A flying school runs first-person-view courses and club races. It needs an X-frame FPV quadcopter that pupils can crash every day. The school owns the fleet and repairs it in its own workshop. A broken propeller must be changed at the field with one spanner, and the electronics must be shielded from grass and twigs yet easy to reach. The craft flies outdoors from 0 to 35 °C, often off dewy grass, but not in rain.

It must take what the school already has: three-cell 1,500 mAh packs, 105 mm long, with XT60 plugs; 5.8 GHz antennas with SMA threads; and 26 mm square cameras with an M2 thread in each side. The radio works at 2.4 GHz. Video power is limited to 25 mW by the band's rules. Settings are loaded through USB Micro-B without opening the craft.

The maker is a small model-aircraft firm. It has machining, sheet-metal, plastics, composites, printing and electronics work in house or nearby, and the usual trade suppliers for motors, radio parts and fasteners.

| Need | Target or limit |
|---|---|
| Volume | 500 a year |
| Footprint, propellers turning | 400 × 400 mm at most |
| Mass without battery | 390 g at most |
| Payload | 250 g: 160 g battery, 90 g spare |
| Supply | 11.1 V |
| Full-throttle thrust | at least twice the loaded weight |
| Hard flying on one pack | 3 minutes |
| Camera tilt | 10 to 30° |
| Reaching any circuit board | 10 fasteners at most |
| Drop onto grass | 2 m; flies again after new propellers |
| Price ex works, without battery | £260 |

---

**What has to be lifted**

At the brief's limits the craft weighs 390 + 250 = 640 g, or 6.3 N. Twice that is 12.6 N, so each rotor must give at least 3.2 N, and more if I miss the mass. The 400 mm square sets how large the rotors can be.

I compare three propeller sizes on a 2204 motor of 2,300 rpm/V. Its torque constant is 60/(2π × 2,300) = 4.15 mN m/A, so 12 A gives 0.05 N m. I estimate that a 6 × 3 inch propeller takes this at about 17,500 rpm and gives 4.8 N. A 7 inch one still fits the square, but at equal speed it needs (7/6)⁵ = 2.2 times the torque, and so a heavier motor. A 5 inch one would run near 21,000 rpm and give about 3.3 N, which leaves almost nothing for extra mass. Its ideal hover power is also 20% higher, as that goes with one over the diameter. I take 6 inches.

The front motors stand 208 mm apart, the rear ones 205 mm, and the rows 191 mm. With 151.4 mm propellers the tips pass about 40 mm apart fore and aft, and the swept footprint is about 360 × 342 mm.

**A frame that is also the shell**

The usual answer is a thin carbon plate with the boards stacked on it. For equal bending stiffness a carbon arm would be about 2.5 mm thick and a third lighter than a plastic one. But it can split in a crash, it screens a radio inside it, and the stack still needs a cover. Moulded shells would be tough, but a pair of moulds at perhaps £20,000 would add £40 to each of the first year's craft. Against a £260 price that rules them out.

I choose two plates routed from HDPE sheet: a 12 mm main plate with arms and a sunken bay, and a 10 mm top plate hollowed from below. They need no moulds, pass radio waves and bend before they break. The deep bays have corners of at least 2 mm radius for the cutter, and each plate is machined from both faces.

The arms are about 29 mm wide. Each has a 6 mm channel for the motor wires and slots that save mass. At the slots the section modulus is about 320 mm³. If I ignore the tail brace, the 5 N of a freshly charged pack, acting 113 mm from the rear slots' far end, gives 5 × 113/320 = 1.8 MPa, against a yield near 25 MPa. A front arm bends up about 0.4 mm at full throttle. A 2 m drop is far harsher: stopping in 20 mm of turf means about 100 g, and an arm that takes all of it will bend. Only drop tests can show how far.

Polyethylene creeps, and this matters most under the motor screws. An M3 screw at 0.4 N m pulls about 670 N, which would put some 40 MPa on the plastic under its head. So each screw has a 4 mm stainless spacer in a pad 4.1 mm thick. The screw nips the plastic by 0.1 mm and then clamps on steel.

**Four direct drives**

Gears would add mass and parts to break, so each propeller sits on its motor's bell. All four axes are alike but for the hand of propeller and thread. Hover needs about 0.02 N m; the motor is rated at 0.04 N m and peaks at 0.05 N m.

The bearings feel quick flips more than thrust. Blades and rotor have inertias of about 5 and 1.7 × 10⁻⁶ kg m². At 18,100 rpm and a flip of 10 rad/s the moment peaks near 0.22 N m, with the blades counted twice because there are only two. Over bearing centres 8.5 mm apart that is 26 N each, against a static rating of roughly 110 N for a 683 bearing.

I buy wound stators, magnets and bearings, and turn the base, bell and nut from 6061-T6, the rotor ring from mild steel, and the shaft from 420 stainless, hardened and ground. The school can then buy a bell or a shaft instead of a whole motor. The price of that is a bench press: a rotor does not come out by hand.

Clockwise rotors have left-hand threads, so a slipping propeller tightens its nut. Those nuts are black and the others bright. The propellers are a consumable with thin, twisted blades, needed at 1,000 of each hand a year before spares. That justifies two small moulds and glass-filled nylon.

**Current, heat and damp in a 15 mm bay**

At full throttle a charged pack sags to 11.1 V and gives about 51 A, or some 13 A a motor. That is a little over the windings' 12 A, so it suits short bursts only; the throttle has to be capped at 12 A, and the windings' heating measured there. The XT60 and the distribution board carry 60 A, and each speed controller 15 A. Controllers on the arms would get more air, but they would also meet the grass. I lay them in the bay, each over a duct 1.5 mm deep that the belly vents feed. Each loses about 1.8 W at full throttle, so it gets an aluminium heat spreader. An adhesive-lined sleeve covers board, spreader and joints, because damp comes in where the air does.

The distribution board lies in the tail and the flight controller amidships, above the supply wires of the front speed controllers. Foam blocks, squeezed when the top plate closes, press the speed controllers and the receiver into their nests. The 25 mW video transmitter is screwed into the top plate, with its channel switches under a window.

Battery leads are 14 AWG; supply and phase wires are 20 AWG. The phase wires run twisted along the arm channels. Power joints are soldered on top of the boards, which saves the mass of plugs but makes a motor change a soldering job. Signal leads have keyed plugs at the flight controller.

**Putting it together and taking it apart**

Nuts and spacers are pressed into the main plate first. Motors come next, screwed from below, then the distribution board, the speed controllers with their wires already soldered, the receiver and the flight controller. Battery plug, bracket and camera follow. The top plate is fitted out on the bench, its video supply lead is plugged in with the plate held beside the bay, and five screws close it. Two set screws through its side then hold the XT60 when a pack is pulled off. Propellers go on last, after each motor's sense has been checked.

**Against the brief**

- Footprint: met, about 360 × 342 mm against 400 × 400 mm.
- Mass: missed. The pieces add up to about 437 g before wires, and the main plate alone is 167 g. I chose this for toughness and price, but with wires it is 67 g over. Taking that from the main plate would cost 40% of its plastic, so I ask the school: may the craft weigh 470 g, lacquer and solder included? If not, a lighter frame has to be worked out.
- Payload and thrust: to be tested. With some 20 g of wire and the full 250 g the craft weighs about 7 N. Four rotors at an estimated 4.3 to 4.8 N give 2.5 to 2.7 times that.
- Supply: met, 11.1 V through an XT60. The 105 mm pack lies on a top plate 193 mm long.
- Flying time: to be tested. Using 80% of 1,500 mAh in 3 minutes allows an average of 24 A, about half of full throttle.
- Camera tilt: met, 9 to 35° against 10 to 30°, with 26 mm between the bracket's ears and an M2 screw through each.
- Access: met, with five cover screws and two set screws, seven of the ten allowed. To lay the top plate right aside, the aerials must be drawn from their tubes and the camera and video supply leads freed.
- Grass and twigs: missed. The USB opening, 12.5 × 8.8 mm, and smaller ones, such as the camera lead's of 6 × 7.5 mm, let twigs in and need rubber bungs, which are not drawn yet.
- Propeller change: met, one 10 mm nut.
- USB and antenna: met. The side opening passes a 10.6 × 8.5 mm plug, and the SMA socket stands 5.6 mm clear of its nut. The receiver is for 2.4 GHz, and the video transmitter gives the 25 mW allowed.
- 2 m drop: missed if the craft lands on one arm, which will stay bent; landing flat is to be tested. Arms of a stronger material that passes radio waves, such as glass-fibre laminate, have to be worked out and dropped both ways, at a further cost in mass. More polyethylene would not do: 7 N stopped at 100 g puts 700 × 113/320 = 250 MPa on one arm, ten times the yield.
- Dew and temperature: to be tested. The distribution board, flight controller and video transmitter have no sleeve. So all three are to get a coat of lacquer before they go in, with sockets, switches and solder pads masked; the distribution board's joints get theirs once soldered.
- Price: not costed. Routed sheet, four identical speed controllers and bought radio parts serve it, but quotes and the working hours for 500 a year are needed before release.

One hazard stays open. As on all such craft, the battery path has neither fuse nor switch, so pulling the plug is the only isolator. A wire crushed in a crash could start a fire, so the instructions are to tell pupils to pull the plug after every crash and, after a hard one, to try the craft on a current-limiting lead before it flies again. A short draws up to 12.6/0.03 = 420 A, so a 60 A fuse by the plug has to be worked out. 
The speed controllers are sized for one pack, which runs empty after about 110 s at full throttle. I estimate that this warms them by less than 50 K, from 35 °C to 85 °C; a second pack, flown at once, starts hotter, so both flights have to be measured. A bench supply could overheat them, so each is to read the temperature sensor in its processor and ease the throttle from 90 °C. The model below has no lighter frame, stronger arms, bungs or fuse, and the lacquer, the 12 A cap, this heat limit and those instructions are still to come; no craft may leave the works without the fuse and these four.

design.py (build123d, millimetres) builds the pieces and their assembly, and ends with product, the parts list, where each made piece names the folder of its shop programs. Its other words: bodies: what moves as one, the first standing still; joins: how the copies of a body hold; joints: a tree, each at 0 in the pose drawn; flexible: thin and springy; cables: drawn only; order: each copy with the way it comes from, and how far; show: about six seconds of the product at work; in_place: wound, tied or threaded where it sits; yearly: how many are made in a year; spec: the ratings, loads, sizes and flows of such a product; drives: what moves each axis; tools: tool points with their payload; balances: it walks, flies, swims or balances; tolerances: datums, sizes and fits that matter, by piece. Part 1 of 2:

FILE: design.py
"""X-frame FPV quadcopter: two routed polyethylene plates that close over the electronics, and four 2204 outrunners.

x is to the right, y toward the nose, z up; the belly lies on z = 0, the origin midway between the motor rows.
"""

from math import cos, radians, sin, tan

from build123d import *


# ---- Axes: motor centre x, y; heading of the arm from the motor inward; sense from above (1 anticlockwise); blade heading
FRONT_X, REAR_X, ROW_Y = 104, 102.5, 95.5
FRONT_SWEEP, REAR_SWEEP = 29.5, 47
ARMS = {
    "front left": (-FRONT_X, ROW_Y, -FRONT_SWEEP, -1, 87),
    "front right": (FRONT_X, ROW_Y, 180 + FRONT_SWEEP, 1, 89),
    "rear right": (REAR_X, -ROW_Y, 180 - REAR_SWEEP, -1, 90),
    "rear left": (-REAR_X, -ROW_Y, REAR_SWEEP, 1, 88.5),
}


def on_arm(arm, along, across=0.0):
    """The point that lies so far inward from an arm's motor, and so far to the left of that way."""
    x, y, heading = ARMS[arm][:3]
    c, s = cos(radians(heading)), sin(radians(heading))
    return x + along * c - across * s, y + along * s + across * c


def mirrored(corners):
    """The same corners on the other side, in the order in which an outline meets them there."""
    return [(-x, *rest) for x, *rest in reversed(corners)]


def square_of(centre, pitch):
    return [(centre[0] + i * pitch / 2, centre[1] + j * pitch / 2) for i, j in ((-1, 1), (1, 1), (1, -1), (-1, -1))]


# ---- Main plate; outlines are corners (x, y, radius)
PLATE_T, EDGE_R = 12, 1  # thickness
PAD_D, PAD_BLEND, ARM_W = 34, 12, 29
WAIST_X, BULGE_X, NOSE_Y, TAIL_Y = 30.5, -45, 116, -112.5
FRONT_EDGE = [(13.6, NOSE_Y, 6), (32.7, 75, 10.5), (*on_arm("front right", 0, -14), 0), (*on_arm("front right", 0, 14.8), 0), (WAIST_X, 37.3, 10)]
REAR_EDGE = [(*on_arm("rear right", 0, -ARM_W / 2), 0), (*on_arm("rear right", 0, ARM_W / 2), 0), (70.3, -82.3, 12), (20, TAIL_Y, 15)]
BULGE_EDGE = [(BULGE_X, -12.6, 6), (BULGE_X, 7.5, 7), (-WAIST_X, 19, 8)]
PLATE_EDGE = FRONT_EDGE + [(WAIST_X, 3, 8)] + REAR_EDGE + mirrored(REAR_EDGE) + BULGE_EDGE + mirrored(FRONT_EDGE)
NOSE_WINDOW = [(12.6, 112.7, 5), (22, 79.5, 4)]
BRACE_WINDOWS = [[(26, -38, 10.5), (70.7, -81.5, 5.2), (26, -81.5, 3.2)], [(25.2, -84.7, 3.2), (61.4, -84.7, 5), (20.3, -109, 4)]]
BRACE_HOLE, BRACE_HOLE_D = (54, -86.8), 6.5
ARM_SLOT_W, ARM_SLOT_OFF = 5.4, 8.7
ARM_SLOTS = {  # from and to along the arm: left of it, right of it
    "front left": ((59, 72), (59, 75.5)), "front right": ((59, 75.5), (59, 72)),
    "rear right": ((67.5, 92), (67.5, 110.5)), "rear left": ((67.5, 91.5), (67.5, 92)),
}
DROP_AT = {"front left": 29, "front right": 29, "rear right": 37.5, "rear left": 37.5}  # small end of the drop-shaped slots
DROP_L, DROP_OFF, DROP_SMALL_R, DROP_LARGE_R = 14.5, 7.1, 2.15, 3.2
SEAT_D, SEAT_Z = 30, 6  # motor seats and wire channels share one floor
CHANNEL_W, MOUTH_W, MOUTH_END, BRANCH_W = 6, 9, 23.5, 4.6
CHANNEL_END = {"front left": 82, "front right": 82, "rear right": 104.5, "rear left": 93}
CHANNEL_EXIT = {"front left": (-21, 63), "front right": (21, 63), "rear right": (12, -19.1), "rear left": (-20, -27.5)}  # where it opens into the bay
BRANCH_END = (-37.5, -11)
WIRE_TURN = ((-24, -21.5), 10, 15, 2.2)  # room for the rear left wires to swing round to their controller
PAD_BORE, PAD_VENT_D, PAD_VENT_R = 7.5, 5.2, 11.5  # openings under the motors
M3_CLEAR, HEAD_BORE, BOARD_SINK, COVER_SINK = 3.4, 6, 1.8, 1.5
# Each motor screw nips the pad, then lands on a steel spacer pressed into it, which keeps the screw's 670 N (0.4 N m) as the polyethylene creeps
LIMITER_D, LIMITER_H, LIMITER_HOLE, PAD_NIP = 4, 4, 3.9, 0.1
MOTOR_SINK = SEAT_Z - LIMITER_H - PAD_NIP
TRAP_AF, TRAP_R, TRAP_CORNERS, TRAP_DEPTH = 5.25, 1.05, 6.4, 5  # traps that press on the flats of M3 lock nuts (5.32 to 5.5) and clear their corners
FLOOR_Z, NEST_Z, DUCT_Z = 4.5, 3.5, 2  # the bay's floor, the nests that locate the boards in it, and the air ducts under them
BAY = [(21, 69, 4), (26, 60, 6), (26, 22, 3.2), (13.5, 22, 3), (13.5, 10.3, 3), (20.7, 10.3, 2.2), (20.7, -5, 2.2), (13.5, -5, 3), (13.5, -15, 3),
       (15.1, -20, 3), (15.1, -40, 2.2), (22, -40, 3.2), (22, -80, 10), (19.3, -101.5, 4), (-19.3, -101.5, 4), (-22, -80, 10), (-22, -66, 10),
       (-22.8, -60, 10), (-22.8, -17, 3), (-41, -15, 5), (-41, 5.5, 5), (-26, 17, 6), (-26, 60, 6), (-21, 69, 4)]
MIDDLE_DUCT = ((1.9, 2.5), 22, 34, 3.2)  # under the flight controller
USB_RELIEF = ((25.9, 2.6), 5.2, 15.2, 2.1)  # room for a USB plug's body
VENT_W, VENT_PITCH, LONG_VENT_W = 2.4, 10, 2.2
CROSS_VENTS = [(26, 5, 43), (-36, 2, 43), (-76, 4, 37)]  # first y, count, length
LONG_VENTS = [(-32, 3, 14), (-22, 3, 20), (-12, 3, 20), (-2, 3, 25), (8, 3, 25), (-8.5, -91.5, 18), (8.5, -91.5, 18)]  # x, y, length
VENT_TOP = 4.8  # vents and spare holes end just over the floor
BOARD_PITCH, BOARD_W, BOARD_T, BOARD_R, BOARD_HOLE = 30.5, 36, 1.6, 2.5, 3.2  # the usual 30.5 pattern of flight stacks
FC_AT, PDB_AT = (2, 2.5), (0, -76.25)  # flight controller and distribution board
FC_SCREWS, PDB_SCREWS = square_of(FC_AT, BOARD_PITCH), square_of(PDB_AT, BOARD_PITCH)
SPARE_HOLES = [(x, y + BOARD_PITCH) for x, y in PDB_SCREWS[:2]]
POST_D, PILOT_D, PILOT_END = 7, 2.3, 1.7  # posts and pilot holes
COVER_SCREWS = [(-33, 47), (33, 47), (0, -107.5), (-30, -43.5), (30, -43.5)]

# ---- Top plate
COVER_T, ROOF_T = 10, 2.5  # thicknesses
COVER_SIDE_X = 29.3
TOP_Z = PLATE_T + COVER_T
ROOF_Z = TOP_Z - ROOF_T
COVER_FRONT = [(25.5, 81, 3), (38, 54.5, 8), (38, 43.5, 5), (WAIST_X + 0.2, 39.5, 3.5)]
COVER_REAR = [(COVER_SIDE_X, -37, 3.2), (35.3, -40, 4), (35.3, -46.3, 4), (25.8, -53, 6), (25.8, -79, 20), (19.8, TAIL_Y, 8)]
USB_NOTCH = [(WAIST_X + 0.2, 26, 8), (23, 12.5, 6), (23, -5, 8), (COVER_SIDE_X, -15, 8)]
COVER_BULGE = [(-COVER_SIDE_X, -22, 3.2), (BULGE_X, -18.8, 9), (BULGE_X, 8, 7), (-WAIST_X - 0.2, 18.5, 6)]
COVER_EDGE = COVER_FRONT + USB_NOTCH + COVER_REAR + mirrored(COVER_REAR) + COVER_BULGE + mirrored(COVER_FRONT)
COVER_BAY = [(25, 76.5, 2.2), (27, 58, 6), (27, 28, 6), (20.7, 16, 6), (20.7, -17.5, 2.2), (13.5, -17.5, 2), (13.5, -40.5, 2), (22.5, -40.5, 2.2),
             (22.5, -80, 10), (19.3, -101.5, 4), (-19.3, -101.5, 4), (-22.5, -80, 10), (-22.5, -44, 4), (-25, -38, 4), (-25, -17.5, 3),
             (-41, -15, 5), (-41, 5.5, 5), (-25.9, 16.8, 6), (-25.9, 60, 6), (-25, 76.5, 2.2)]
TIE_SLOT_X, TIE_SLOT_Y, TIE_SLOT = (18.3, 23.2), 68.3, (12, 2.6)
MIDDLE_SLOT_AT, MIDDLE_SLOT = (-3.7, 37), (34, 3.8)
WINDOWS = [((-21.9, 43.5), 6.8, 11, 1.1), ((-12.2, 38.1), 7.6, 6.3, 1.6)]  # centre, width, length, corner
COVER_HOLES = [((-18.5, 3), 2.5), ((11.1, 3), 2.5), ((16.7, -3.3), 6)]
HOOK_VENT = [(-16.6, -12.6, 0), (-22.9, -6.4, 2.4), (-20, -22.5, 8), (-16, -29, 0)]
HOOK_VENT_W, SIDE_VENT_AT, SIDE_VENT = 3, (11, -14), (9, 3)
STRAP_SLOT_X, STRAP_SLOT_Y, STRAP_SLOT = (-21, 17.8), -58.8, (36, 2.2)
USB_DOOR_AT, USB_DOOR, USB_DOOR_Z = (23, FC_AT[1]), (10, 12.5), 20.8  # passes the largest USB Micro-B overmould, 10.6 x 8.5
LEAD_DOOR_AT, LEAD_DOOR = (-8, 79), (6, 12)  # way for the camera's lead
TUBE_AT, TUBE_D, TUBE_BORE, TUBE_HOLE, TUBE_Z = (12.5, -106), 3, 2, 2.9, 17
AERIAL_WAY = (14, 4.6)
TUBE_BEAD_D, TUBE_BEAD_H = 3.2, 1  # a bead rolled on the foot keeps a tube out of the propellers
TUBE_STRAIGHT, TUBE_BEND_R, TUBE_LEAN, TUBE_FREE, TUBE_HEADING = 6, 12, 37, 36, 29

# ---- Motor 2204, z from the underside of its base
BELL_D, BODY_H, STUD_D, STUD_L, STUD_PITCH = 27.9, 16.7, 5, 12.5, 0.8  # stud M5
BASE_D, BASE_T, SCALLOP_D, SCALLOP_R = 25, 3.5, 9, 11
MOTOR_HOLES = [(8, 0), (0, 9.5), (-8, 0), (0, -9.5)]  # the 16 x 19 cross of 22 mm motors, M3
TUBE_OD, TUBE_H, COLLAR_D, STEP_D = 9, 11.5, 11, 6
BEARING_D, BEARING_W, INNER_RING_D, SHAFT_D = 7, 3, 4.3, 3  # bearing 683
BEARING_GRIP = 0.01  # press of the outer rings; more would close these small bearings' play
STATOR_D, STATOR_H, STATOR_Z, TEETH, YOKE_D, TOOTH_W, SHOE_T, SHOE_GAP = 22, 4, 7, 12, 11.4, 1.7, 0.8, 1.4
COIL_FROM, COIL_TO, COIL_RISE = (5.9, 2.9), (9.8, 4.7), 1.8  # radius and width of a coil at both ends
POLES, MAGNET_T, MAGNET_W, MAGNET_H, BOND = 14, 1.7, 4, 5, 0.02
RING_BORE, RING_Z, RING_TOP, RING_GRIP, RING_EDGE = 26.1, 5.2, 13, 0.03, 0.2
RIM_TOP, CONE_FOOT, CONE_TOP, HUB_SEAT_D = 14.1, (12.8, 15), 16.2, 11.5
BELL_ROOM_D, BELL_ROOF, BOSS_D, NOSE_D, NOSE_TOP = 24, 13.5, 7, 4.2, 12.1
BELL_VENTS, BELL_VENT_W, BELL_VENT_R = POLES // 2, 3.2, 13
COMB_H, COMB_PLAY = 0.8, 0.1  # a comb on the bell's spigot spaces the magnets; each rotor is then balanced with putty
BELL_FOOT = TUBE_H - COMB_H
RELIEF_D, RELIEF_Z, RELIEF_W = 3.9, 21.2, 1.6
SHAFT_FROM, SHAFT_TO, SHAFT_GRIP, SHAFT_PILOT, SHAFT_PILOT_END = -2.2, 16.5, 0.02, 2.8, 17.3
SHIM_D, SHIM_T, END_PLAY, CLIP_GROOVE_D, CLIP_GROOVE_W, CLIP_T, CLIP_D = 4.2, 0.2, 0.15, 2.3, 0.7, 0.6, 6  # E-clip DIN 6799; the shim is picked to set the end play
CLIP_GROOVE_Z = -SHIM_T - END_PLAY - CLIP_T
LEAD_IN = 0.3

# ---- Propeller 6 x 3 and its nut
HUB_D, HUB_H, HUB_BORE, HUB_EDGE, DRAFT = 13.5, 7, 5.03, 0.5, 1  # the bore is reamed, which also takes out the gate
HUB_CORE = (8.2, 10.8, 4)  # ring cored out from below
TRAILING_EDGE = 0.3  # ahead of it the section is kept full, so that the melt reaches it
BLADE_BACK = [(0.03, 0.32), (0.12, 0.6), (0.33, 0.76), (0.6, 0.68), (0.85, 0.48)]  # share of the chord, and height over it as a share of the thickness
BLADE_FACE = [(0.03, -0.21), (0.12, -0.24), (0.33, -0.24), (0.6, -0.24), (0.85, -0.24)]
BLADE = [  # radius, leading edge, trailing edge, blade angle, thickness, height of the leading edge
    (3.5, 3.4, -3.4, 24, 2.6, 5), (9, 5.2, -5.2, 23, 2.4, 5.4), (15, 5.9, -7.3, 21.5, 2.1, 5.7), (22, 6.3, -9.2, 19.5, 1.9, 5.9), (29, 6.5, -9.9, 18.5, 1.8, 5.9),
    (39, 6.7, -9.2, 16.5, 1.6, 5.6), (51, 6.7, -7.4, 13.5, 1.4, 4.9), (62, 6.2, -5, 11, 1.3, 4.1), (69, 5.4, -3.2, 10, 1.2, 3.6), (73.3, 4, -2, 9.5, 1.15, 3.2),
    (75.7, 1.6, -0.9, 9, 1.1, 2.8),
]
NUT_AF, NUT_D, NUT_HEX_H, NUT_H, DOME_D, DOME_Z, DOME_TIP = 10, 11, 2.6, 11, 8.4, 3.2, (1.5, 10.3)
NUT_THREAD, NUT_CORE_D, NUT_CORE, NUT_FACE_D, NUT_BEVEL = 6.8, 4.2, 8, 8.6, 0.7

# ---- Camera and its bracket. Its two side screws clamp it at any tilt from 9 to 35 degrees; that setting is not listed as a joint
CAMERA_AT, CAMERA_TILT, CAMERA_W, CAMERA_BACK, LENS_D, LENS_END = (0, 93.5, 16), 12, 26, -4, 14, 22.5
CAMERA_SEAM_Z, CAMERA_SEAM, LOCK_RING_FLUTES = -1.2, 0.4, 24  # joint of the back cover; grip of the lens's lock ring
CAMERA_THREAD = 5.5  # depth of the M2 thread in each side
GLASS_D, GLASS_Z = 10.5, (20, 21)  # rim of the front lens behind the barrel's lip
CAMERA_PLUG_AT, CAMERA_PLUG = (8, 10), (7.4, 3.6, 3)  # seen from the lens
BRACKET_T, BRACKET_R, BRACKET_Z, BRACKET_BACK = 1.5, 1.5, 10.3, 70  # the bracket's foot
FOOT_W, FOOT_R, BEND_Y, EAR_Z, EAR_END, EAR_R, EAR_HOLE = 21, 2, (82, 87.5), (13.4, 19), 96.5, 2.5, 2.2
BRACKET_SCREWS = [(-6.2, 73.4), (6.2, 73.4)]
BRACKET_RECESS = ((0, 74.5), FOOT_W + 1, 18, 2.2)

# ---- Electrics
PLUG_AT, PLUG, PLUG_H, PLUG_PINS, PLUG_PLAY = (21, -29.2), (8.1, 15.7), 16, 7.2, 0.2  # XT60
PLUG_PANEL, PLUG_PANEL_Y, PLUG_PANEL_Z = (0.5, 10), 1.35, (3.5, 7.5)  # the sunk grip panel in each broad side of an XT60
# It stands in a seat of the main plate, with a slot for each cup and its lead, and a rib between them
PLUG_Z, PLUG_SEAT_END, CUP_D, CUP_L, CUP_Z, CUP_SLOT_W, PLUG_LEAD_IN = 10.5, -19, 4.2, 4.2, 7.9, 4.6, 0.8
SET_SCREW_L, SET_SCREW_PITCH = 5, 5.5  # two M3 set screws in the cover's wall reach into the grip panel, and hold the plug when the pack is pulled off
SET_SCREWS = [(PLUG_AT[1] + PLUG_PANEL_Y + side * SET_SCREW_PITCH / 2, PLUG_Z + PLUG_PANEL_Z[0] + 1.5) for side in (1, -1)]  # y, z
# SMA, 1/4-36; the pilot screws the video antenna on, to leave the standard's 5.54 clear of its nut
SMA_AT, SMA_D, SMA_L, SMA_AF, SMA_HOLE = (-26, -29.3, 16.5), 6.35, 11, 8, 6.4
SMA_WALL, SMA_WASHER, SMA_NUT_H = COVER_SIDE_X + SMA_AT[0], (9.5, SMA_HOLE, 0.5), 1.6
SMA_RELIEF, SMA_RELIEF_Z = ((-35, SMA_AT[1]), 12, 5.6, 2.2), 11.2  # room for its washer, and for that antenna's nut to turn
SMA_POCKET, SMA_WAY, SMA_POCKET_Z = (14, 4.8), (15, 6.5), SMA_AT[2] + SMA_AF / 2  # the pocket's roof lies on a flat of the flange
NEST_PLAY, NEST_END_PLAY, NEST_R, DUCT_W = 0.25, 1.3, 2.2, 13.5  # foam presses speed controllers and receiver home in their nests
ESC, ESC_R, FET_H = (18, 34), 2, 0.95
SPREADER, SPREADER_Y, SPREADER_T, THERMAL_PAD_T = (16.4, 22, 1.5), 1.5, 0.5, 0.5  # aluminium plate over the transistors, inside the sleeve
SLEEVE_T, SLEEVE_L, SLEEVE_ROOM = 0.25, ESC[1] + 1, FET_H + THERMAL_PAD_T + SPREADER_T  # the sleeve covers the whole board and its joints
ESC_AT = {"front left": (-11, 43), "front right": (11, 43), "rear right": (5.6, -39.8), "rear left": (-13.3, -39.8)}
ESC_DUCTS = {"front": (22.3, 67.5), "rear": (-57.5, -17)}  # from and to y: open to the bay past the sleeves' ends
ESC_PHASES = [(-5.6, 14.9), (0, 14.9), (5.6, 14.9)]  # wires are soldered flat on top, on both kinds of board; no bare copper faces the belly vents
ESC_SUPPLY, ESC_SIGNAL = [(1.4, -14.8), (5.8, -14.8)], [(-6.2, -15.2), (-3.6, -15.2)]  # plus, minus; signal, its ground
ESC_Z = NEST_Z + SLEEVE_T
FOAM_Z = ESC_Z + BOARD_T + SLEEVE_ROOM + SLEEVE_T
SPACER_H, WASHER_T = 1, 1.5  # the washers bring the USB socket to the middle of its door
PDB_Z, FC_Z = NEST_Z + SPACER_H, PLATE_T + WASHER_T
PDB_NEST = ((0, -77), 37.6, 41, NEST_R)
PDB_BATTERY = [(-3.6, 7.4), (3.6, 7.4)]  # plus, minus
PDB_OUTLETS = {"front left": [(-5.4, 14.6), (-1.8, 14.6)], "front right": [(1.8, 14.6), (5.4, 14.6)], "rear right": [(9, 7.8), (13.4, 7.8)], "rear left": [(-13.4, 7.8), (-9, 7.8)]}
PDB_SOCKETS = {"flight controller": (-4.6, -14.3), "video": (4.6, -14.6)}
FC_RIM = 14.7
FC_SOCKETS = {"front left": (-7, FC_RIM), "front right": (7, FC_RIM), "rear right": (7.4, -FC_RIM), "rear left": (-7.4, -FC_RIM), "supply": (0, -FC_RIM), "receiver": (-FC_RIM, 0)}
RECEIVER_AT, RECEIVER = (-28, -3.5), (16, 20, FOAM_Z - NEST_Z)
# The video transmitter lies in the cover, between its wall, a rib and two posts; a screw and a wide washer on each post hold it there
VTX_AT, VTX, VTX_PLAY = (-13.7, 45.5), (24, 31, 5), 0.2
VTX_Z = ROOF_Z - VTX[2]
VTX_POST, VTX_RIB, VTX_PILOT, VTX_WASHER = (8, 5.6), (3, 20), 6, (9, BOARD_HOLE, 1)
VTX_SCREWS = [(-12, VTX_AT[1] + side * ((VTX[1] + VTX_POST[1]) / 2 + VTX_PLAY)) for side in (1, -1)]
FOAM, FOAM_AT = (8, 10), [ESC_AT["front right"], (1.5, -28), (-15, -36), RECEIVER_AT]
VTX_FOAM_AT = ESC_AT["front left"]
ESC_TOP, PDB_TOP = ESC_Z + BOARD_T, PDB_Z + BOARD_T
BATTERY_WIRE, SUPPLY_WIRE, PHASE_WIRE, SIGNAL_LEAD, AERIAL = 3.5, 1.8, 1.8, 1.2, 0.9  # silicone wire: 14 AWG, 20 AWG, 20 AWG; 28 AWG; coaxial
CAMERA_WIRE, COAX, BEND = 0.9, 1.8, 3  # cables bend at three diameters
TWIST_R, TWIST_Z, TWIST_FROM, TWIST_SHORT = 1.2, 9.2, 29, 9  # the twist ends so far short of the channel's knee
TWIST_STEPS = {"front left": 8, "front right": 7, "rear right": 8, "rear left": 8}  # sixths of a turn; an odd count makes two wires change places

# ---- Battery strap and grip strip
GRIP_AT, GRIP, GRIP_PITCH = (-2, -38.4), (25, 126, 1.4), 1.5  # hooks as ribs
STRAP_Y, STRAP_W, STRAP_T = -51.4, 20, 1.2
BUCKLE_AT, BUCKLE, BUCKLE_BAR = (18.8, STRAP_Y, 24.8), (16.5, 28), 3.2
STRAP_ARCH_Z, STRAP_END_X = 30, 5
PACK_Y = -10  # middle of a 105 long battery whose tail is in the strap
HOOK_END = [(5, -60.5), (13, -41), (11, -37.5), (0, -31), (-16, -29), (-24, -34.5), (-25.5, -46.5)]


# ---------------------------------------------------------------- outlines

def rounded(corners):
    """A face through corners (x, y, radius)."""
    with BuildSketch(mode=Mode.PRIVATE) as outline:
        with BuildLine():
            Polyline([c[:2] for c in corners], close=True)
        make_face()
        for x, y, radius in corners:
            if radius:
                fillet(outline.vertices().sort_by_distance((x, y, 0))[0], radius)
    face = outline.face()
    return face if face.normal_at().Z > 0 else -face


def slot(start, end, width):
    start, end = Vector(start), Vector(end)
    with BuildSketch(mode=Mode.PRIVATE) as shape:
        SlotCenterPoint((start + end) / 2, end, width)
    return shape.face()


def band(corners, width, kind=Kind.ARC):
    """A strip of even width with round ends, along corners (x, y, radius)."""
    path = Wire.make_polygon([c[:2] for c in corners], close=False)
    for x, y, radius in corners:
        if radius:
            path = path.fillet_2d(radius, [path.vertices().sort_by_distance((x, y, 0))[0]])
    face = Face(path.offset_2d(width / 2, kind))
    return face if face.normal_at().Z > 0 else -face


def plate_outline():
    with BuildSketch(mode=Mode.PRIVATE) as outline:
        add(rounded(PLATE_EDGE))
        centres = [Vector(arm[:2]) for arm in ARMS.values()]
        with Locations(centres):
            Circle(PAD_D / 2)
        necks = [v for v in outline.vertices() if any(abs((Vector(v) - c).length - PAD_D / 2) < 0.01 for c in centres)
                 and any(e.geom_type == GeomType.LINE and e.distance_to(v) < 0.01 for e in outline.edges())]
        fillet(necks, PAD_BLEND)
    return outline.face()


def plate_windows():
    return [rounded(NOSE_WINDOW + mirrored(NOSE_WINDOW))] + [rounded(side) for window in BRACE_WINDOWS for side in (window, mirrored(window))]


def drop(small, large):
    """A drop-shaped slot between two circles."""
    small, large = Vector(small), Vector(large)
    way = (large - small).normalized()
    lean = (DROP_LARGE_R - DROP_SMALL_R) / (large - small).length
    left, right = (way.rotate(Axis.Z, 90) * side * (1 - lean**2) ** 0.5 - way * lean for side in (1, -1))
    with BuildSketch(mode=Mode.PRIVATE) as shape:
        with BuildLine():
            ThreePointArc(small + left * DROP_SMALL_R, small - way * DROP_SMALL_R, small + right * DROP_SMALL_R)
            Line(small + right * DROP_SMALL_R, large + right * DROP_LARGE_R)
            ThreePointArc(large + right * DROP_LARGE_R, large + way * DROP_LARGE_R, large + left * DROP_LARGE_R)
            Line(large + left * DROP_LARGE_R, small + left * DROP_SMALL_R)
        make_face()
    return shape.face()


def arm_slots():
    faces = []
    for arm, spans in ARM_SLOTS.items():
        for side, (start, end) in zip((1, -1), spans):
            faces.append(slot(on_arm(arm, start, side * ARM_SLOT_OFF), on_arm(arm, end, side * ARM_SLOT_OFF), ARM_SLOT_W))
            faces.append(drop(on_arm(arm, DROP_AT[arm], side * DROP_OFF), on_arm(arm, DROP_AT[arm] + DROP_L, side * ARM_SLOT_OFF)))
    return faces


def seat_and_channel(arm):
    """A motor's seat, the wide mouth for its sleeve, and the channel that takes its wires into the bay."""
    x, y, heading = ARMS[arm][:3]
    knee = on_arm(arm, CHANNEL_END[arm])
    forks = arm == "rear left"
    with BuildSketch(mode=Mode.PRIVATE) as way:
        with Locations((x, y)):
            Circle(SEAT_D / 2)
        with Locations(on_arm(arm, MOUTH_END / 2)):
            RectangleRounded(MOUTH_END, MOUTH_W, 2.2, rotation=heading)
        add(slot((x, y), knee, CHANNEL_W))
        add(slot(knee, CHANNEL_EXIT[arm], BRANCH_W if arm.startswith("rear") else CHANNEL_W - 0.4))
        if forks:
            add(slot(knee, BRANCH_END, BRANCH_W))
    return way.face()


def bay_outline():
    with BuildSketch(mode=Mode.PRIVATE) as bay:
        add(rounded(BAY))
        with Locations([at for at in FC_SCREWS if at[0] < 0]):
            Circle(POST_D / 2, mode=Mode.SUBTRACT)
    return bay.face()


def nests():
    """For the two front speed controllers, the rear pair, the receiver and the distribution board."""
    width, length = ESC[0] + 2 * (SLEEVE_T + NEST_PLAY), SLEEVE_L + 2 * NEST_END_PLAY
    left, right = ESC_AT["rear left"], ESC_AT["rear right"]
    return [oblong(ESC_AT["front left"], width, length, NEST_R), oblong(ESC_AT["front right"], width, length, NEST_R),
            oblong(((left[0] + right[0]) / 2, left[1]), right[0] - left[0] + width, length, NEST_R),
            oblong(RECEIVER_AT, RECEIVER[0] + 2 * NEST_PLAY, RECEIVER[1] + 2 * NEST_PLAY, NEST_R), oblong(*PDB_NEST)]


def ducts():
    """Each speed controller bridges a duct that takes the air of the belly vents along its underside."""
    spans = [(x, *ESC_DUCTS[arm.split()[0]]) for arm, (x, _) in ESC_AT.items()]
    return [oblong((x, (start + end) / 2), DUCT_W, end - start, 3.2) for x, start, end in spans] + [oblong(*MIDDLE_DUCT)]


def nut_trap(at):
    with BuildSketch(mode=Mode.PRIVATE) as trap:
        add(hexagon(TRAP_AF, 0, at))
        with Locations(at), PolarLocations(TRAP_CORNERS / 2 - TRAP_R, 6):
            Circle(TRAP_R)
    return trap.face()


def belly_vents():
    cross = [(y + k * VENT_PITCH, (length - VENT_W) / 2) for y, count, length in CROSS_VENTS for k in range(count)]
    return [slot((-x, y), (x, y), VENT_W) for y, x in cross] + [lengthwise((x, y), (length, LONG_VENT_W)) for x, y, length in LONG_VENTS]


def oblong(at, width, length, corner=0.0):
    return rounded([(at[0] + i * width / 2, at[1] + j * length / 2, corner) for i, j in ((-1, -1), (1, -1), (1, 1), (-1, 1))])


def lengthwise(at, size):
    """A round-ended slot along y: (length, width)."""
    reach = (size[0] - size[1]) / 2
    return slot((at[0], at[1] - reach), (at[0], at[1] + reach), size[1])


def plug_outline(grow, corner, at=(0, 0)):
    """An XT60's section: square at the plus end, bevelled at the minus end."""
    w, l, bevel = PLUG[0] / 2 + grow, PLUG[1] / 2 + grow, 2.7 + 0.6 * grow
    corners = [(w, l), (-w, l), (-w, bevel - l), (bevel - w, -l), (w - bevel, -l), (w, bevel - l)]
    return rounded([(at[0] + x, at[1] + y, corner) for x, y in corners])


def plug_opening():
    return plug_outline(PLUG_PLAY, 1.05, PLUG_AT)


def plug_seat():
    """It takes the plug's foot, and runs out into the wire channel in front."""
    with BuildSketch(mode=Mode.PRIVATE) as seat:
        add(plug_opening())
        add(oblong((PLUG_AT[0], (PLUG_AT[1] + PLUG_SEAT_END) / 2), PLUG[0] + 2 * PLUG_PLAY, PLUG_SEAT_END - PLUG_AT[1], 1.05))
    return seat.face()


def cups():
    """Plus, minus."""
    return [(PLUG_AT[0], PLUG_AT[1] + side * PLUG_PINS / 2) for side in (1, -1)]


def cup_slots():
    return [slot(at, (CHANNEL_EXIT["rear right"][0], at[1]), CUP_SLOT_W) for at in cups()]


def under_the_roof():
    """The cover's bay, less the posts and the rib that locate the video transmitter."""
    with BuildSketch(mode=Mode.PRIVATE) as bay:
        add(rounded(COVER_BAY))
        add([oblong(at, *VTX_POST, 1.5) for at in VTX_SCREWS], mode=Mode.SUBTRACT)
        add(oblong((VTX_AT[0] + (VTX[0] + VTX_RIB[0]) / 2 + VTX_PLAY, VTX_AT[1]), *VTX_RIB, 1), mode=Mode.SUBTRACT)
    return bay.face()


def cover_openings():
    """What is cut through the cover's roof."""
    return ([lengthwise((side * x, TIE_SLOT_Y), TIE_SLOT) for x in TIE_SLOT_X for side in (-1, 1)]
            + [lengthwise((x, STRAP_SLOT_Y), STRAP_SLOT) for x in STRAP_SLOT_X]
            + [lengthwise(MIDDLE_SLOT_AT, MIDDLE_SLOT), lengthwise(SIDE_VENT_AT, SIDE_VENT), band(HOOK_VENT, HOOK_VENT_W)]
            + [oblong(*window) for window in WINDOWS])


def usb_door():
    return oblong(USB_DOOR_AT, *USB_DOOR, 2.2)


def lead_door():
    return oblong(LEAD_DOOR_AT, *LEAD_DOOR, 2.2)


def aerial_ways():
    return [lengthwise((side * TUBE_AT[0], TUBE_AT[1] + (AERIAL_WAY[0] - AERIAL_WAY[1]) / 2), AERIAL_WAY) for side in (-1, 1)]


def sma_pockets():
    """For the flange, and for its way to the hole."""
    return [lengthwise((SMA_AT[0] + SMA_POCKET[1] / 2, SMA_AT[1]), SMA_POCKET), oblong((SMA_AT[0] + SMA_WAY[0] / 2, SMA_AT[1]), *SMA_WAY, 2.2)]


def motor_place(arm):
    """A motor's base on its seat, with one scallop toward the wire channel."""
    x, y, heading = ARMS[arm][:3]
    return Location((x, y, SEAT_Z), (0, 0, heading - 45))


def pad_holes(points):
    return [tuple((motor_place(arm) * Pos(at)).position)[:2] for arm in ARMS for at in points]


MOTOR_SCREWS = pad_holes(MOTOR_HOLES)
PAD_VENTS = pad_holes(square_of((0, 0), PAD_VENT_R * 2**0.5))


def cut(faces, low, high):
    """Takes the faces out of the part that is being built, between two heights."""
    extrude([Pos(0, 0, low) * face for face in faces], high - low, dir=(0, 0, 1), mode=Mode.SUBTRACT)


def cross_hole(y, z, diameter, start, end):
    """Takes a hole along x out of the part that is being built."""
    extrude(Plane.YZ.offset(start) * Pos(y, z) * Face(Wire.make_circle(diameter / 2)), end - start, dir=(1, 0, 0), mode=Mode.SUBTRACT)


def discs(points, diameter):
    return [Pos(at) * Face(Wire.make_circle(diameter / 2)) for at in points]


def turned(profile):
    """Adds the solid that a half section (radius, z) sweeps about z."""
    revolve(Face(Wire.make_polygon([(r, 0, z) for r, z in profile])), Axis.Z)


def ring(outside, inside, low, high):
    turned([(inside / 2, low), (outside / 2, low), (outside / 2, high), (inside / 2, high)])


def hexagon(across_flats, corner=0.0, at=(0, 0)):
    reach = across_flats / 2 / cos(radians(30))
    return rounded([(at[0] + reach * cos(radians(a)), at[1] + reach * sin(radians(a)), corner) for a in range(0, 360, 60)])


# ---------------------------------------------------------------- frame

def make_main_plate():
    with BuildPart() as plate:
        extrude(plate_outline(), PLATE_T)
        cut(plate_windows(), 0, PLATE_T)
        fillet(plate.edges().filter_by(Plane.XY), EDGE_R)
        cut(arm_slots() + discs([BRACE_HOLE, *mirrored([BRACE_HOLE])], BRACE_HOLE_D), 0, PLATE_T)
        cut([seat_and_channel(arm) for arm in ARMS] + [oblong(*USB_RELIEF), oblong(*WIRE_TURN)] + cup_slots(), SEAT_Z, PLATE_T)
        cut([bay_outline()], FLOOR_Z, PLATE_T)
        cut([plug_seat()], PLUG_Z, PLATE_T)
        cut([oblong(*BRACKET_RECESS)], BRACKET_Z, PLATE_T)
        cut([oblong(*SMA_RELIEF)], SMA_RELIEF_Z, PLATE_T)
        cut(nests(), NEST_Z, FLOOR_Z)
        cut(ducts(), DUCT_Z, FLOOR_Z)
        cut(belly_vents() + discs(PDB_SCREWS + SPARE_HOLES, M3_CLEAR), 0, VENT_TOP)
        cut(discs([arm[:2] for arm in ARMS.values()], PAD_BORE) + discs(PAD_VENTS, PAD_VENT_D) + discs(MOTOR_SCREWS, LIMITER_HOLE), 0, SEAT_Z)
        cut(discs(COVER_SCREWS, M3_CLEAR), 0, PLATE_T)
        cut(discs(MOTOR_SCREWS, HEAD_BORE), 0, MOTOR_SINK)
        cut(discs(PDB_SCREWS, HEAD_BORE), 0, BOARD_SINK)
        cut([nut_trap(at) for at in COVER_SCREWS], 0, TRAP_DEPTH)
        cut(discs(FC_SCREWS + BRACKET_SCREWS, PILOT_D), PILOT_END, PLATE_T)
    return plate.part


def make_top_plate():
    """Its underside is z = 0."""
    roof = COVER_T - ROOF_T
    with BuildPart() as cover:
        extrude(rounded(COVER_EDGE), COVER_T)
        fillet(cover.edges().group_by(Axis.Z)[-1], EDGE_R)
        cut([plug_opening()], 0, COVER_T)
        chamfer(cover.faces().sort_by(Axis.Z)[0].inner_wires()[0].edges(), PLUG_LEAD_IN)
        cut([rounded(COVER_BAY)], 0, VTX_Z - PLATE_T)
        cut([under_the_roof(), lead_door()], 0, roof)
        cut([usb_door()], 0, USB_DOOR_Z - PLATE_T)
        cut(aerial_ways(), 0, TUBE_Z - PLATE_T)
        cut(sma_pockets(), 0, SMA_POCKET_Z - PLATE_T)
        cut(discs(VTX_SCREWS, PILOT_D), 0, VTX_Z + VTX_PILOT - PLATE_T)
        cross_hole(SMA_AT[1], SMA_AT[2] - PLATE_T, SMA_HOLE, -COVER_SIDE_X, SMA_AT[0])
        for y, z in SET_SCREWS:
            cross_hole(y, z - PLATE_T, 3, PLUG_AT[0], COVER_SIDE_X)  # M3
        cut(cover_openings(), roof, COVER_T)
        for at, diameter in COVER_HOLES:
            cut(discs([at], diameter), roof, COVER_T)
        cut(discs(COVER_SCREWS, M3_CLEAR) + discs([TUBE_AT, *mirrored([TUBE_AT])], TUBE_HOLE), 0, COVER_T)
        cut(discs(COVER_SCREWS, HEAD_BORE), COVER_T - COVER_SINK, COVER_T)
    return cover.part


def make_camera_bracket():
    """The underside of its foot is z = 0."""
    inside, outer_r = CAMERA_W / 2, BRACKET_R + BRACKET_T
    low, high = (z - BRACKET_Z for z in EAR_Z)
    with BuildPart() as bracket:
        with BuildSketch(Plane.XZ.offset(-BEND_Y[1])):
            with Locations((0, high)):
                RectangleRounded(2 * (inside + BRACKET_T), 2 * high, outer_r)
                RectangleRounded(2 * inside, 2 * (high - BRACKET_T), BRACKET_R, mode=Mode.SUBTRACT)
                Rectangle(4 * inside, 2 * high, align=(Align.CENTER, Align.MIN), mode=Mode.SUBTRACT)
        extrude(amount=BEND_Y[1] - BEND_Y[0])
        extrude(rounded([(-FOOT_W / 2, BRACKET_BACK, FOOT_R), (FOOT_W / 2, BRACKET_BACK, FOOT_R), (FOOT_W / 2, BEND_Y[0], 0), (-FOOT_W / 2, BEND_Y[0], 0)]), BRACKET_T)
        for x in (inside, -inside - BRACKET_T):
            with BuildSketch(Plane.YZ.offset(x)):
                add(rounded([(BEND_Y[1], low, 0), (EAR_END, low, EAR_R), (EAR_END, high, EAR_R), (BEND_Y[1], high, 0)]))
                with Locations((CAMERA_AT[1], CAMERA_AT[2] - BRACKET_Z)):
                    Circle(EAR_HOLE / 2, mode=Mode.SUBTRACT)
            extrude(amount=BRACKET_T)
        cut(discs(BRACKET_SCREWS, BOARD_HOLE), 0, BRACKET_T)
    return bracket.part


# ---------------------------------------------------------------- motor

def scallops():
    return discs(square_of((0, 0), SCALLOP_R * 2**0.5), SCALLOP_D)


def make_motor_base():
    seat, step, c = (BEARING_D - BEARING_GRIP) / 2, STEP_D / 2, LEAD_IN
    with BuildPart() as base:
        turned([(seat + c, 0), (BASE_D / 2 - c, 0), (BASE_D / 2, c), (BASE_D / 2, BASE_T - c), (BASE_D / 2 - c, BASE_T), (COLLAR_D / 2, BASE_T),
                (COLLAR_D / 2, STATOR_Z), (TUBE_OD / 2, STATOR_Z), (TUBE_OD / 2, TUBE_H - c), (TUBE_OD / 2 - c, TUBE_H), (seat + c, TUBE_H), (seat, TUBE_H - c),
                (seat, TUBE_H - BEARING_W), (step, TUBE_H - BEARING_W), (step, BEARING_W), (seat, BEARING_W), (seat, c)])
        cut(scallops() + discs(MOTOR_HOLES, 3), 0, BASE_T)
    return base.part


def make_stator_core():
    with BuildPart() as core:
        with BuildSketch(Plane.XY.offset(STATOR_Z)):
            Circle(STATOR_D / 2)
            Circle(STATOR_D / 2 - SHOE_T, mode=Mode.SUBTRACT)
            with PolarLocations(STATOR_D / 2, TEETH, start_angle=180 / TEETH):
                Rectangle(4 * SHOE_T, SHOE_GAP, mode=Mode.SUBTRACT)
            with PolarLocations(0, TEETH):
                Rectangle((STATOR_D - SHOE_T) / 2, TOOTH_W, align=(Align.MIN, Align.CENTER))
            Circle(YOKE_D / 2)
            Circle(TUBE_OD / 2 + BOND, mode=Mode.SUBTRACT)
        extrude(amount=STATOR_H)
    return core.part


def make_stator_winding():
    """Twelve coils, and the ring of links under them."""
    middle = STATOR_Z + STATOR_H / 2
    with BuildPart() as coil:
        for radius, width in (COIL_FROM, COIL_TO):
            with BuildSketch(Plane.YZ.offset(radius)), Locations((0, middle)):
                RectangleRounded(width, STATOR_H + 2 * COIL_RISE, 0.4 * width)
        loft()
        with Locations((0, 0, middle)):
            Box(STATOR_D, TOOTH_W, STATOR_H, mode=Mode.SUBTRACT)
    with BuildPart() as winding:
        with PolarLocations(0, TEETH):
            add(coil.part)
        ring(2 * COIL_FROM[0] + 2.4, 2 * COIL_FROM[0] + 0.6, STATOR_Z - COIL_RISE - 0.4, STATOR_Z - COIL_RISE + 0.6)
    return winding.part


def make_bearing_outer_ring():
    with BuildPart() as outer:
        ring(BEARING_D, INNER_RING_D + 0.1, 0.3, BEARING_W - 0.3)
        ring(BEARING_D, STEP_D - 0.2, 0, BEARING_W)
    return outer.part


def make_bearing_inner_ring():
    with BuildPart() as inner:
        ring(INNER_RING_D, SHAFT_D, 0, BEARING_W)
    return inner.part


def make_motor_shaft():
    r, groove, c, low = SHAFT_D / 2, CLIP_GROOVE_D / 2, LEAD_IN, CLIP_GROOVE_Z
    with BuildPart() as shaft:
        turned([(0, SHAFT_FROM), (r - c, SHAFT_FROM), (r, SHAFT_FROM + c), (r, low), (groove, low), (groove, low + CLIP_GROOVE_W), (r, low + CLIP_GROOVE_W),
                (r, SHAFT_TO - c), (r - c, SHAFT_TO), (0, SHAFT_TO)])
    return shaft.part


def bell_vents():
    return [Rot(0, 0, k * 360 / BELL_VENTS) * slot((BELL_VENT_R, 0), (BELL_D / 2 + 2, 0), BELL_VENT_W) for k in range(BELL_VENTS)]


def magnet_notches():
    return [Rot(0, 0, k * 360 / POLES) * slot((BELL_ROOM_D / 2 - 1, 0), (BELL_D / 2, 0), MAGNET_W + COMB_PLAY) for k in range(POLES)]


def make_bell():
    """Both hands have this shape; they differ in the thread of the stud."""
    bore, spigot, stud, top, c = (SHAFT_D - SHAFT_GRIP) / 2, (RING_BORE + RING_GRIP) / 2, STUD_D / 2, BODY_H + STUD_L, LEAD_IN
    with BuildPart() as bell:
        turned([(bore + 0.2, TUBE_H), (BELL_ROOM_D / 2, TUBE_H), (BELL_ROOM_D / 2, BELL_FOOT), (spigot - c, BELL_FOOT), (spigot, BELL_FOOT + c),
                (spigot, RING_TOP), (BELL_D / 2, RING_TOP), (BELL_D / 2, RIM_TOP), CONE_FOOT,
                (HUB_SEAT_D / 2, CONE_TOP), (HUB_SEAT_D / 2, BODY_H), (stud, BODY_H), (stud, RELIEF_Z), (RELIEF_D / 2, RELIEF_Z), (RELIEF_D / 2, RELIEF_Z + RELIEF_W),
                (stud, RELIEF_Z + RELIEF_W), (stud, top - 2 * c), (stud - 2 * c, top), (0, top), (0, SHAFT_PILOT_END + 0.3 * SHAFT_PILOT),
                (SHAFT_PILOT / 2, SHAFT_PILOT_END), (SHAFT_PILOT / 2, SHAFT_TO), (bore, SHAFT_TO), (bore, TUBE_H + 0.2)])
        for inside, roof in ((NOSE_D, NOSE_TOP), (BOSS_D, BELL_ROOF)):
            with BuildSketch(Plane.XY.offset(TUBE_H)):
                Circle(BELL_ROOM_D / 2)
                Circle(inside / 2, mode=Mode.SUBTRACT)
            extrude(amount=roof - TUBE_H, mode=Mode.SUBTRACT)
        cut(magnet_notches(), BELL_FOOT, TUBE_H)
        cut(bell_vents(), TUBE_H, BODY_H)
    return bell.part


def make_rotor_ring():
    with BuildPart() as rotor:
        ring(BELL_D, RING_BORE, RING_Z, RING_TOP)
        chamfer(rotor.edges().group_by(Axis.Z)[-1], RING_EDGE)
    return rotor.part


def make_magnet():
    with BuildPart() as magnet:
        with BuildSketch(Plane.XY.offset(TUBE_H - MAGNET_H)):
            Circle(RING_BORE / 2 - BOND)
            Circle(RING_BORE / 2 - BOND - MAGNET_T, mode=Mode.SUBTRACT)
            Rectangle(BELL_D, MAGNET_W, align=(Align.MIN, Align.CENTER), mode=Mode.INTERSECT)
        extrude(amount=MAGNET_H)
    return magnet.part


def make_e_clip():
    with BuildPart() as clip:
        ring(CLIP_D, CLIP_GROOVE_D, 0, CLIP_T)
        cut([rounded([(0, -0.97, 0), (1, -0.97, 0), (CLIP_D / 2, -1.6, 0), (CLIP_D / 2, 1.6, 0), (1, 0.97, 0), (0, 0.97, 0)])], 0, CLIP_T)
    return clip.part


def make_lead_sleeve():
    """Heat-shrink round a motor's three wires; they run along x, and it lies on z = 0."""
    with BuildPart() as sleeve:
        with BuildSketch(Plane.YZ), Locations((0, 1.9)):
            SlotOverall(8.4, 3.8)
            SlotOverall(7.4, 2.8, mode=Mode.SUBTRACT)
        extrude(amount=6)
    return sleeve.part


# ---------------------------------------------------------------- propeller

def chord(station):
    """The middles of a blade section's leading and trailing edge."""
    radius, nose, tail, angle, _, height = station
    return Vector(radius, nose, height), Vector(radius, tail, height - (nose - tail) * tan(radians(angle)))


def aerofoil(station):
    """A flat-bottomed section, thickest at a third of its chord, with a round nose and a thin trailing edge."""
    (nose, tail), up = chord(station), Vector(0, 0, 1)
    back, face = ([nose + (tail - nose) * share + up * station[4] * rise for share, rise in side] for side in (BLADE_BACK, BLADE_FACE))
    ends = [tail + up * side * TRAILING_EDGE / 2 for side in (1, -1)]
    steps = [share**0.5 for share, _ in BLADE_BACK] + [1]
    skin = Edge.make_spline([ends[0], *back[::-1], nose, *face, ends[1]], parameters=[-step for step in steps[::-1]] + [0] + steps)
    return Face(Wire([skin, Edge.make_line(ends[1], ends[0])]))


def make_propeller_ccw(bored=True):
    """The underside of its hub is z = 0."""
    rim, lean = HUB_D / 2, tan(radians(DRAFT))
    end, (core_in, core_out, core_h) = rim - lean * HUB_H / 2, HUB_CORE
    with BuildPart() as blade:
        loft([aerofoil(station) for station in BLADE])
    with BuildPart() as propeller:
        turned([(0, 0), (end - HUB_EDGE / 2, 0), (end, HUB_EDGE / 2), (rim, HUB_H / 2), (end, HUB_H - HUB_EDGE), (end - HUB_EDGE, HUB_H), (0, HUB_H)])
        with PolarLocations(0, 2):
            add(blade.part)
        with BuildPart(mode=Mode.SUBTRACT):
            turned([(core_in / 2, 0), (core_out / 2, 0), (core_out / 2 - lean * core_h, core_h), (core_in / 2 + lean * core_h, core_h)])
        if bored:
            cut(discs([(0, 0)], HUB_BORE), 0, HUB_H)
    return propeller.part


def make_propeller_cw():
    with BuildPart() as propeller:
        add(mirror(make_propeller_ccw(), Plane.XZ, mode=Mode.PRIVATE))
    return propeller.part


def dome_arcs():
    """A nut's dome in its half section (radius, z): a long flank that starts upright, and a round tip."""
    flank = Edge.make_tangent_arc((DOME_D / 2, DOME_Z), (0, 1), DOME_TIP)
    return flank, Edge.make_tangent_arc((0, NUT_H), (1, 0), DOME_TIP)


def make_propeller_nut():
    """Both hands have this shape."""
    with BuildPart() as nut:
        with BuildSketch(Plane.XZ):
            with BuildLine():
                Polyline((0, NUT_H), (0, NUT_CORE + 0.3 * NUT_CORE_D), (NUT_CORE_D / 2, NUT_CORE), (NUT_CORE_D / 2, NUT_THREAD), (STUD_D / 2, NUT_THREAD),
                         (STUD_D / 2, 0), (NUT_FACE_D / 2, 0), (NUT_D / 2, NUT_BEVEL), (NUT_D / 2, NUT_HEX_H), (DOME_D / 2, DOME_Z))
                add(dome_arcs())
            make_face()
        revolve(axis=Axis.Z)
        extrude(hexagon(NUT_AF), NUT_H, mode=Mode.INTERSECT)
    return nut.part


# ---------------------------------------------------------------- boards and electrics

def make_stack_board():
    with BuildPart() as board:
        extrude(oblong((0, 0), BOARD_W, BOARD_W, BOARD_R), BOARD_T)
        cut(discs(square_of((0, 0), BOARD_PITCH), BOARD_HOLE), 0, BOARD_T)
    return board.part


def make_flight_controller():
    return make_stack_board()


def make_distribution_board():
    return make_stack_board()


def make_speed_controller():
    with BuildPart() as board:
        extrude(oblong((0, 0), *ESC, ESC_R), BOARD_T)
    return board.part


def spreader_outline():
    return oblong((0, 0), *SPREADER)


def make_heat_spreader():
    with BuildPart() as spreader:
        extrude(spreader_outline(), SPREADER_T)
    return spreader.part


def make_thermal_pad():
    """It also insulates the whole spreader from the parts under it."""
    with BuildPart() as pad:
        extrude(spreader_outline(), THERMAL_PAD_T)
    return pad.part


def make_controller_sleeve():
    """Clear heat-shrink round a speed controller, whose underside is z = 0."""
    half, high = ESC[0] / 2, BOARD_T + SLEEVE_ROOM
    with BuildPart() as sleeve:
        with BuildSketch(Plane.XZ):
            add(rounded([(-half - SLEEVE_T, -SLEEVE_T, SLEEVE_T), (half + SLEEVE_T, -SLEEVE_T, SLEEVE_T), (half + SLEEVE_T, high + SLEEVE_T, 1), (-half - SLEEVE_T, high + SLEEVE_T, 1)]))
            add(rounded([(-half, 0, 0), (half, 0, 0), (half, high, 1 - SLEEVE_T), (-half, high, 1 - SLEEVE_T)]), mode=Mode.SUBTRACT)
        extrude(amount=SLEEVE_L / 2, both=True)
    return sleeve.part

def make_foam_block(height):
    """As squeezed, by about 30%."""
    with BuildPart() as block:
        extrude(oblong((0, 0), *FOAM, 0.5), height)
    return block.part


def make_receiver():
    with BuildPart() as receiver:
        extrude(oblong((0, 0), *RECEIVER[:2], NEST_R), RECEIVER[2])
        fillet(receiver.edges().filter_by(Plane.XY), 0.5)
    return receiver.part


def make_video_transmitter():
    """Shield can, board, and the capacitor that shows in the outer window."""
    with BuildPart() as transmitter:
        extrude(oblong((0, 0), VTX[0] - 2, VTX[1] - 0.6, 0.5), VTX[2] - 1)
        extrude(Pos(0, 0, VTX[2] - 1) * oblong((0, 0), *VTX[:2], 1), 1)
        extrude(Pos(-7.2, -5, VTX[2]) * Face(Wire.make_circle(2)), 1.8)
    return transmitter.part


def make_channel_switch():
    with BuildPart() as switch:
        extrude(oblong((0, 0), 6.6, 4.6), 1.2)
        with BuildSketch(Plane.XY.offset(1.2)), GridLocations(1.27, 0, 5, 1):
            Rectangle(0.7, 1.6)
        extrude(amount=0.6)
    return switch.part


def make_sma_socket():
    """The face of its flange is z = 0, and its thread points to -z."""
    with BuildPart() as socket:
        extrude(hexagon(SMA_AF), 2)
        turned([(0, 6), (2, 6), (2, 0), (SMA_D / 2, 0), (SMA_D / 2, 0.5 - SMA_L), (2.7, -SMA_L), (2.3, -SMA_L), (2.3, 2 - SMA_L), (0.6, 2 - SMA_L), (0.6, 4 - SMA_L), (0, 4 - SMA_L)])
    return socket.part


def make_nut(across_flats, thread, height, collar=0.0):
    corner = across_flats / 2 / cos(radians(30))
    bevel = (corner - across_flats / 2) * 0.8
    with BuildPart() as nut:
        turned([(thread / 2, 0), (across_flats / 2, 0), (corner, bevel), (corner, height - bevel), (across_flats / 2, height), (thread / 2, height)])
        extrude(hexagon(across_flats), height, mode=Mode.INTERSECT)
        if collar:
            turned([(thread / 2, height), (2.6, height), (2.6, height + collar - 0.4), (2.2, height + collar), (thread / 2, height + collar)])
    return nut.part


def make_battery_plug():
    """The housing of an XT60, with a grip panel and a guide rib in each broad side."""
    sides = (1, -1)
    with BuildPart() as plug:
        extrude(plug_outline(0, 1), PLUG_H)
        cut([oblong((side * (PLUG[0] - PLUG_PANEL[0]) / 2, PLUG_PANEL_Y), *PLUG_PANEL) for side in sides], *PLUG_PANEL_Z)
        cut([plug_outline(-0.7, 0.4)], PLUG_H / 2, PLUG_H)
        extrude([Pos(0, 0, PLUG_H / 2) * oblong((side * (PLUG[0] / 2 - 0.9), 0), 0.8, 1.6) for side in sides], PLUG_H / 2 - 0.5)
        cut(discs([(0, side * PLUG_PINS / 2) for side in sides], 3.5), 0, PLUG_H)
    return plug.part


def make_battery_plug_pin():
    """Its solder cup is cut away to a half shell, and turned so that the lead comes in from -x."""
    with BuildPart() as pin:
        turned([(0, -0.5), (1.75, -0.5), (1.75, -CUP_L), (CUP_D / 2, -CUP_L), (CUP_D / 2, 0), (1.75, 0), (1.75, 14.4), (1.3, 15), (0.8, 15), (0.8, 10), (0, 10)])
        cut([oblong((0, 0), 4, 0.4)], 10, 15)
        cut([oblong((-CUP_D / 2, 0), CUP_D, CUP_D + 1)], -CUP_L, -0.5)
    return pin.part


def make_camera():
    """It looks along +z, and tilts about x."""
    with BuildPart() as camera:
        with BuildSketch(Plane.XZ):
            with BuildLine():
                Polyline((7.3, 9), (7.3, 13.5), (7.5, 13.5), (7.5, 15.5), (6, 15.5), (6, 17), (LENS_D / 2 - 0.3, 17), (LENS_D / 2, 17.3), (LENS_D / 2, LENS_END - 0.3),
                         (LENS_D / 2 - 0.3, LENS_END), (5.5, LENS_END), (4.5, GLASS_Z[1]), (GLASS_D / 2, GLASS_Z[1]), (GLASS_D / 2, GLASS_Z[0]), (0, GLASS_Z[0]),
                         (0, CAMERA_BACK), (16.5, CAMERA_BACK), (16.5, 0))
                ThreePointArc((16.5, 0), (13.3, 5.6), (7.3, 9))
            make_face()
        revolve(axis=Axis.Z)
        extrude(Pos(0, 0, CAMERA_BACK) * oblong((0, 0), CAMERA_W, CAMERA_W, 5.5), LENS_END - CAMERA_BACK, mode=Mode.INTERSECT)
        with Locations(Plane.YZ.offset(CAMERA_W / 2), Plane.YZ.offset(-CAMERA_W / 2)):
            Cylinder(1, 2 * CAMERA_THREAD, mode=Mode.SUBTRACT)
        with BuildSketch(Plane.XY.offset(CAMERA_SEAM_Z - CAMERA_SEAM)):
            Rectangle(2 * CAMERA_W, 2 * CAMERA_W)
            RectangleRounded(CAMERA_W - 2 * CAMERA_SEAM, CAMERA_W - 2 * CAMERA_SEAM, 5.5 - CAMERA_SEAM, mode=Mode.SUBTRACT)
        extrude(amount=CAMERA_SEAM, mode=Mode.SUBTRACT)
        with BuildSketch(Plane.XY.offset(13.5)), PolarLocations(7.7, LOCK_RING_FLUTES):
            Circle(0.35)
        extrude(amount=2, mode=Mode.SUBTRACT)
    return camera.part


def make_camera_lens():
    with BuildPart() as lens:
        with BuildSketch(Plane.XZ):
            with BuildLine():
                Polyline((0, LENS_END - 0.3), (0, GLASS_Z[0]), (GLASS_D / 2, GLASS_Z[0]), (GLASS_D / 2, GLASS_Z[1]), (4.4, GLASS_Z[1]))
                TangentArc((0, LENS_END - 0.3), (4.4, GLASS_Z[1]), tangent=(1, 0))
            make_face()
        revolve(axis=Axis.Z)
    return lens.part


def make_camera_plug():
    with BuildPart() as plug:
        extrude(Pos(0, 0, CAMERA_BACK) * oblong(CAMERA_PLUG_AT, *CAMERA_PLUG[:2], 0.3), -CAMERA_PLUG[2])
    return plug.part


def tube_path():
    """An antenna tube's centre line: up out of its hole, then leaning toward +x."""
    with BuildLine(Plane.XZ, mode=Mode.PRIVATE) as path:
        stem = Line((0, 0), (0, TUBE_STRAIGHT))
        bend = JernArc(stem @ 1, stem % 1, TUBE_BEND_R, -TUBE_LEAN)
        PolarLine(bend @ 1, TUBE_FREE, 90 - TUBE_LEAN)
    return path.wire()


def make_antenna_tube():
    with BuildPart() as tube:
        with BuildSketch():
            Circle(TUBE_D / 2)
            Circle(TUBE_BORE / 2, mode=Mode.SUBTRACT)
        sweep(path=tube_path())
        turned([(TUBE_BORE / 2, 0), (TUBE_BEAD_D / 2, 0), (TUBE_HOLE / 2 - 0.1, -TUBE_BEAD_H), (TUBE_BORE / 2, -TUBE_BEAD_H)])
    return tube.part


# ---------------------------------------------------------------- battery mount

def make_grip_strip():
    """Hook tape: a backing with crosswise rows of hooks."""
    width, length, thick = GRIP
    with BuildPart() as strip:
        extrude(oblong((0, 0), width, length), thick - 0.4)
        with BuildSketch(Plane.XY.offset(thick - 0.4)), GridLocations(0, GRIP_PITCH, 1, round(length / GRIP_PITCH)):
            Rectangle(width - 2, GRIP_PITCH * 0.6)
        extrude(amount=0.4)
    return strip.part


def make_battery_strap():
    """Loop webbing: round the buckle's outer bar, down one slot, under the roof, up the other slot and back over the grip strip."""
    left, right = STRAP_SLOT_X
    bar, wrap = BUCKLE_AT[0] + (BUCKLE[0] - BUCKLE_BAR) / 2, (BUCKLE_BAR + STRAP_T) / 2
    under, over = ROOF_Z - STRAP_T / 2, BUCKLE_AT[2] + wrap
    path = [(right + 2, over - 2 * wrap, 0), (bar + wrap, over - 2 * wrap, wrap - 0.01), (bar + wrap, over, wrap - 0.01), (right, over, 2), (right, under, 0.9),
            (left, under, 0.9), (left, TOP_Z + 1.5, 2), (left - 3.5, STRAP_ARCH_Z, 2.4), (STRAP_END_X, STRAP_ARCH_Z, 0)]
    with BuildPart() as strap:
        with BuildSketch(Plane.XZ):
            add(band(path, STRAP_T))
        extrude(amount=STRAP_W / 2, both=True)
    return strap.part


def make_strap_hook_end():
    top = STRAP_ARCH_Z + STRAP_T
    with BuildPart() as flap:
        with BuildSketch(Plane.XZ):
            add(band([(-32, top, 0), (STRAP_END_X + 3, top, 10), (STRAP_END_X + 12, top - 4, 0)], STRAP_T))
        extrude(amount=70)
        extrude(rounded([(x, y, 0) for x, y in HOOK_END]), 2 * top, mode=Mode.INTERSECT)
    return flap.part


def make_strap_buckle():
    with BuildPart() as buckle:
        with BuildSketch():
            RectangleRounded(*BUCKLE, 4)
            RectangleRounded(BUCKLE[0] - 2 * BUCKLE_BAR, BUCKLE[1] - 2 * BUCKLE_BAR, 0.6, mode=Mode.SUBTRACT)
        extrude(amount=BUCKLE_BAR / 2, both=True)
        fillet(buckle.edges().filter_by(Plane.XY), BUCKLE_BAR / 2 - 0.05)
    return buckle.part
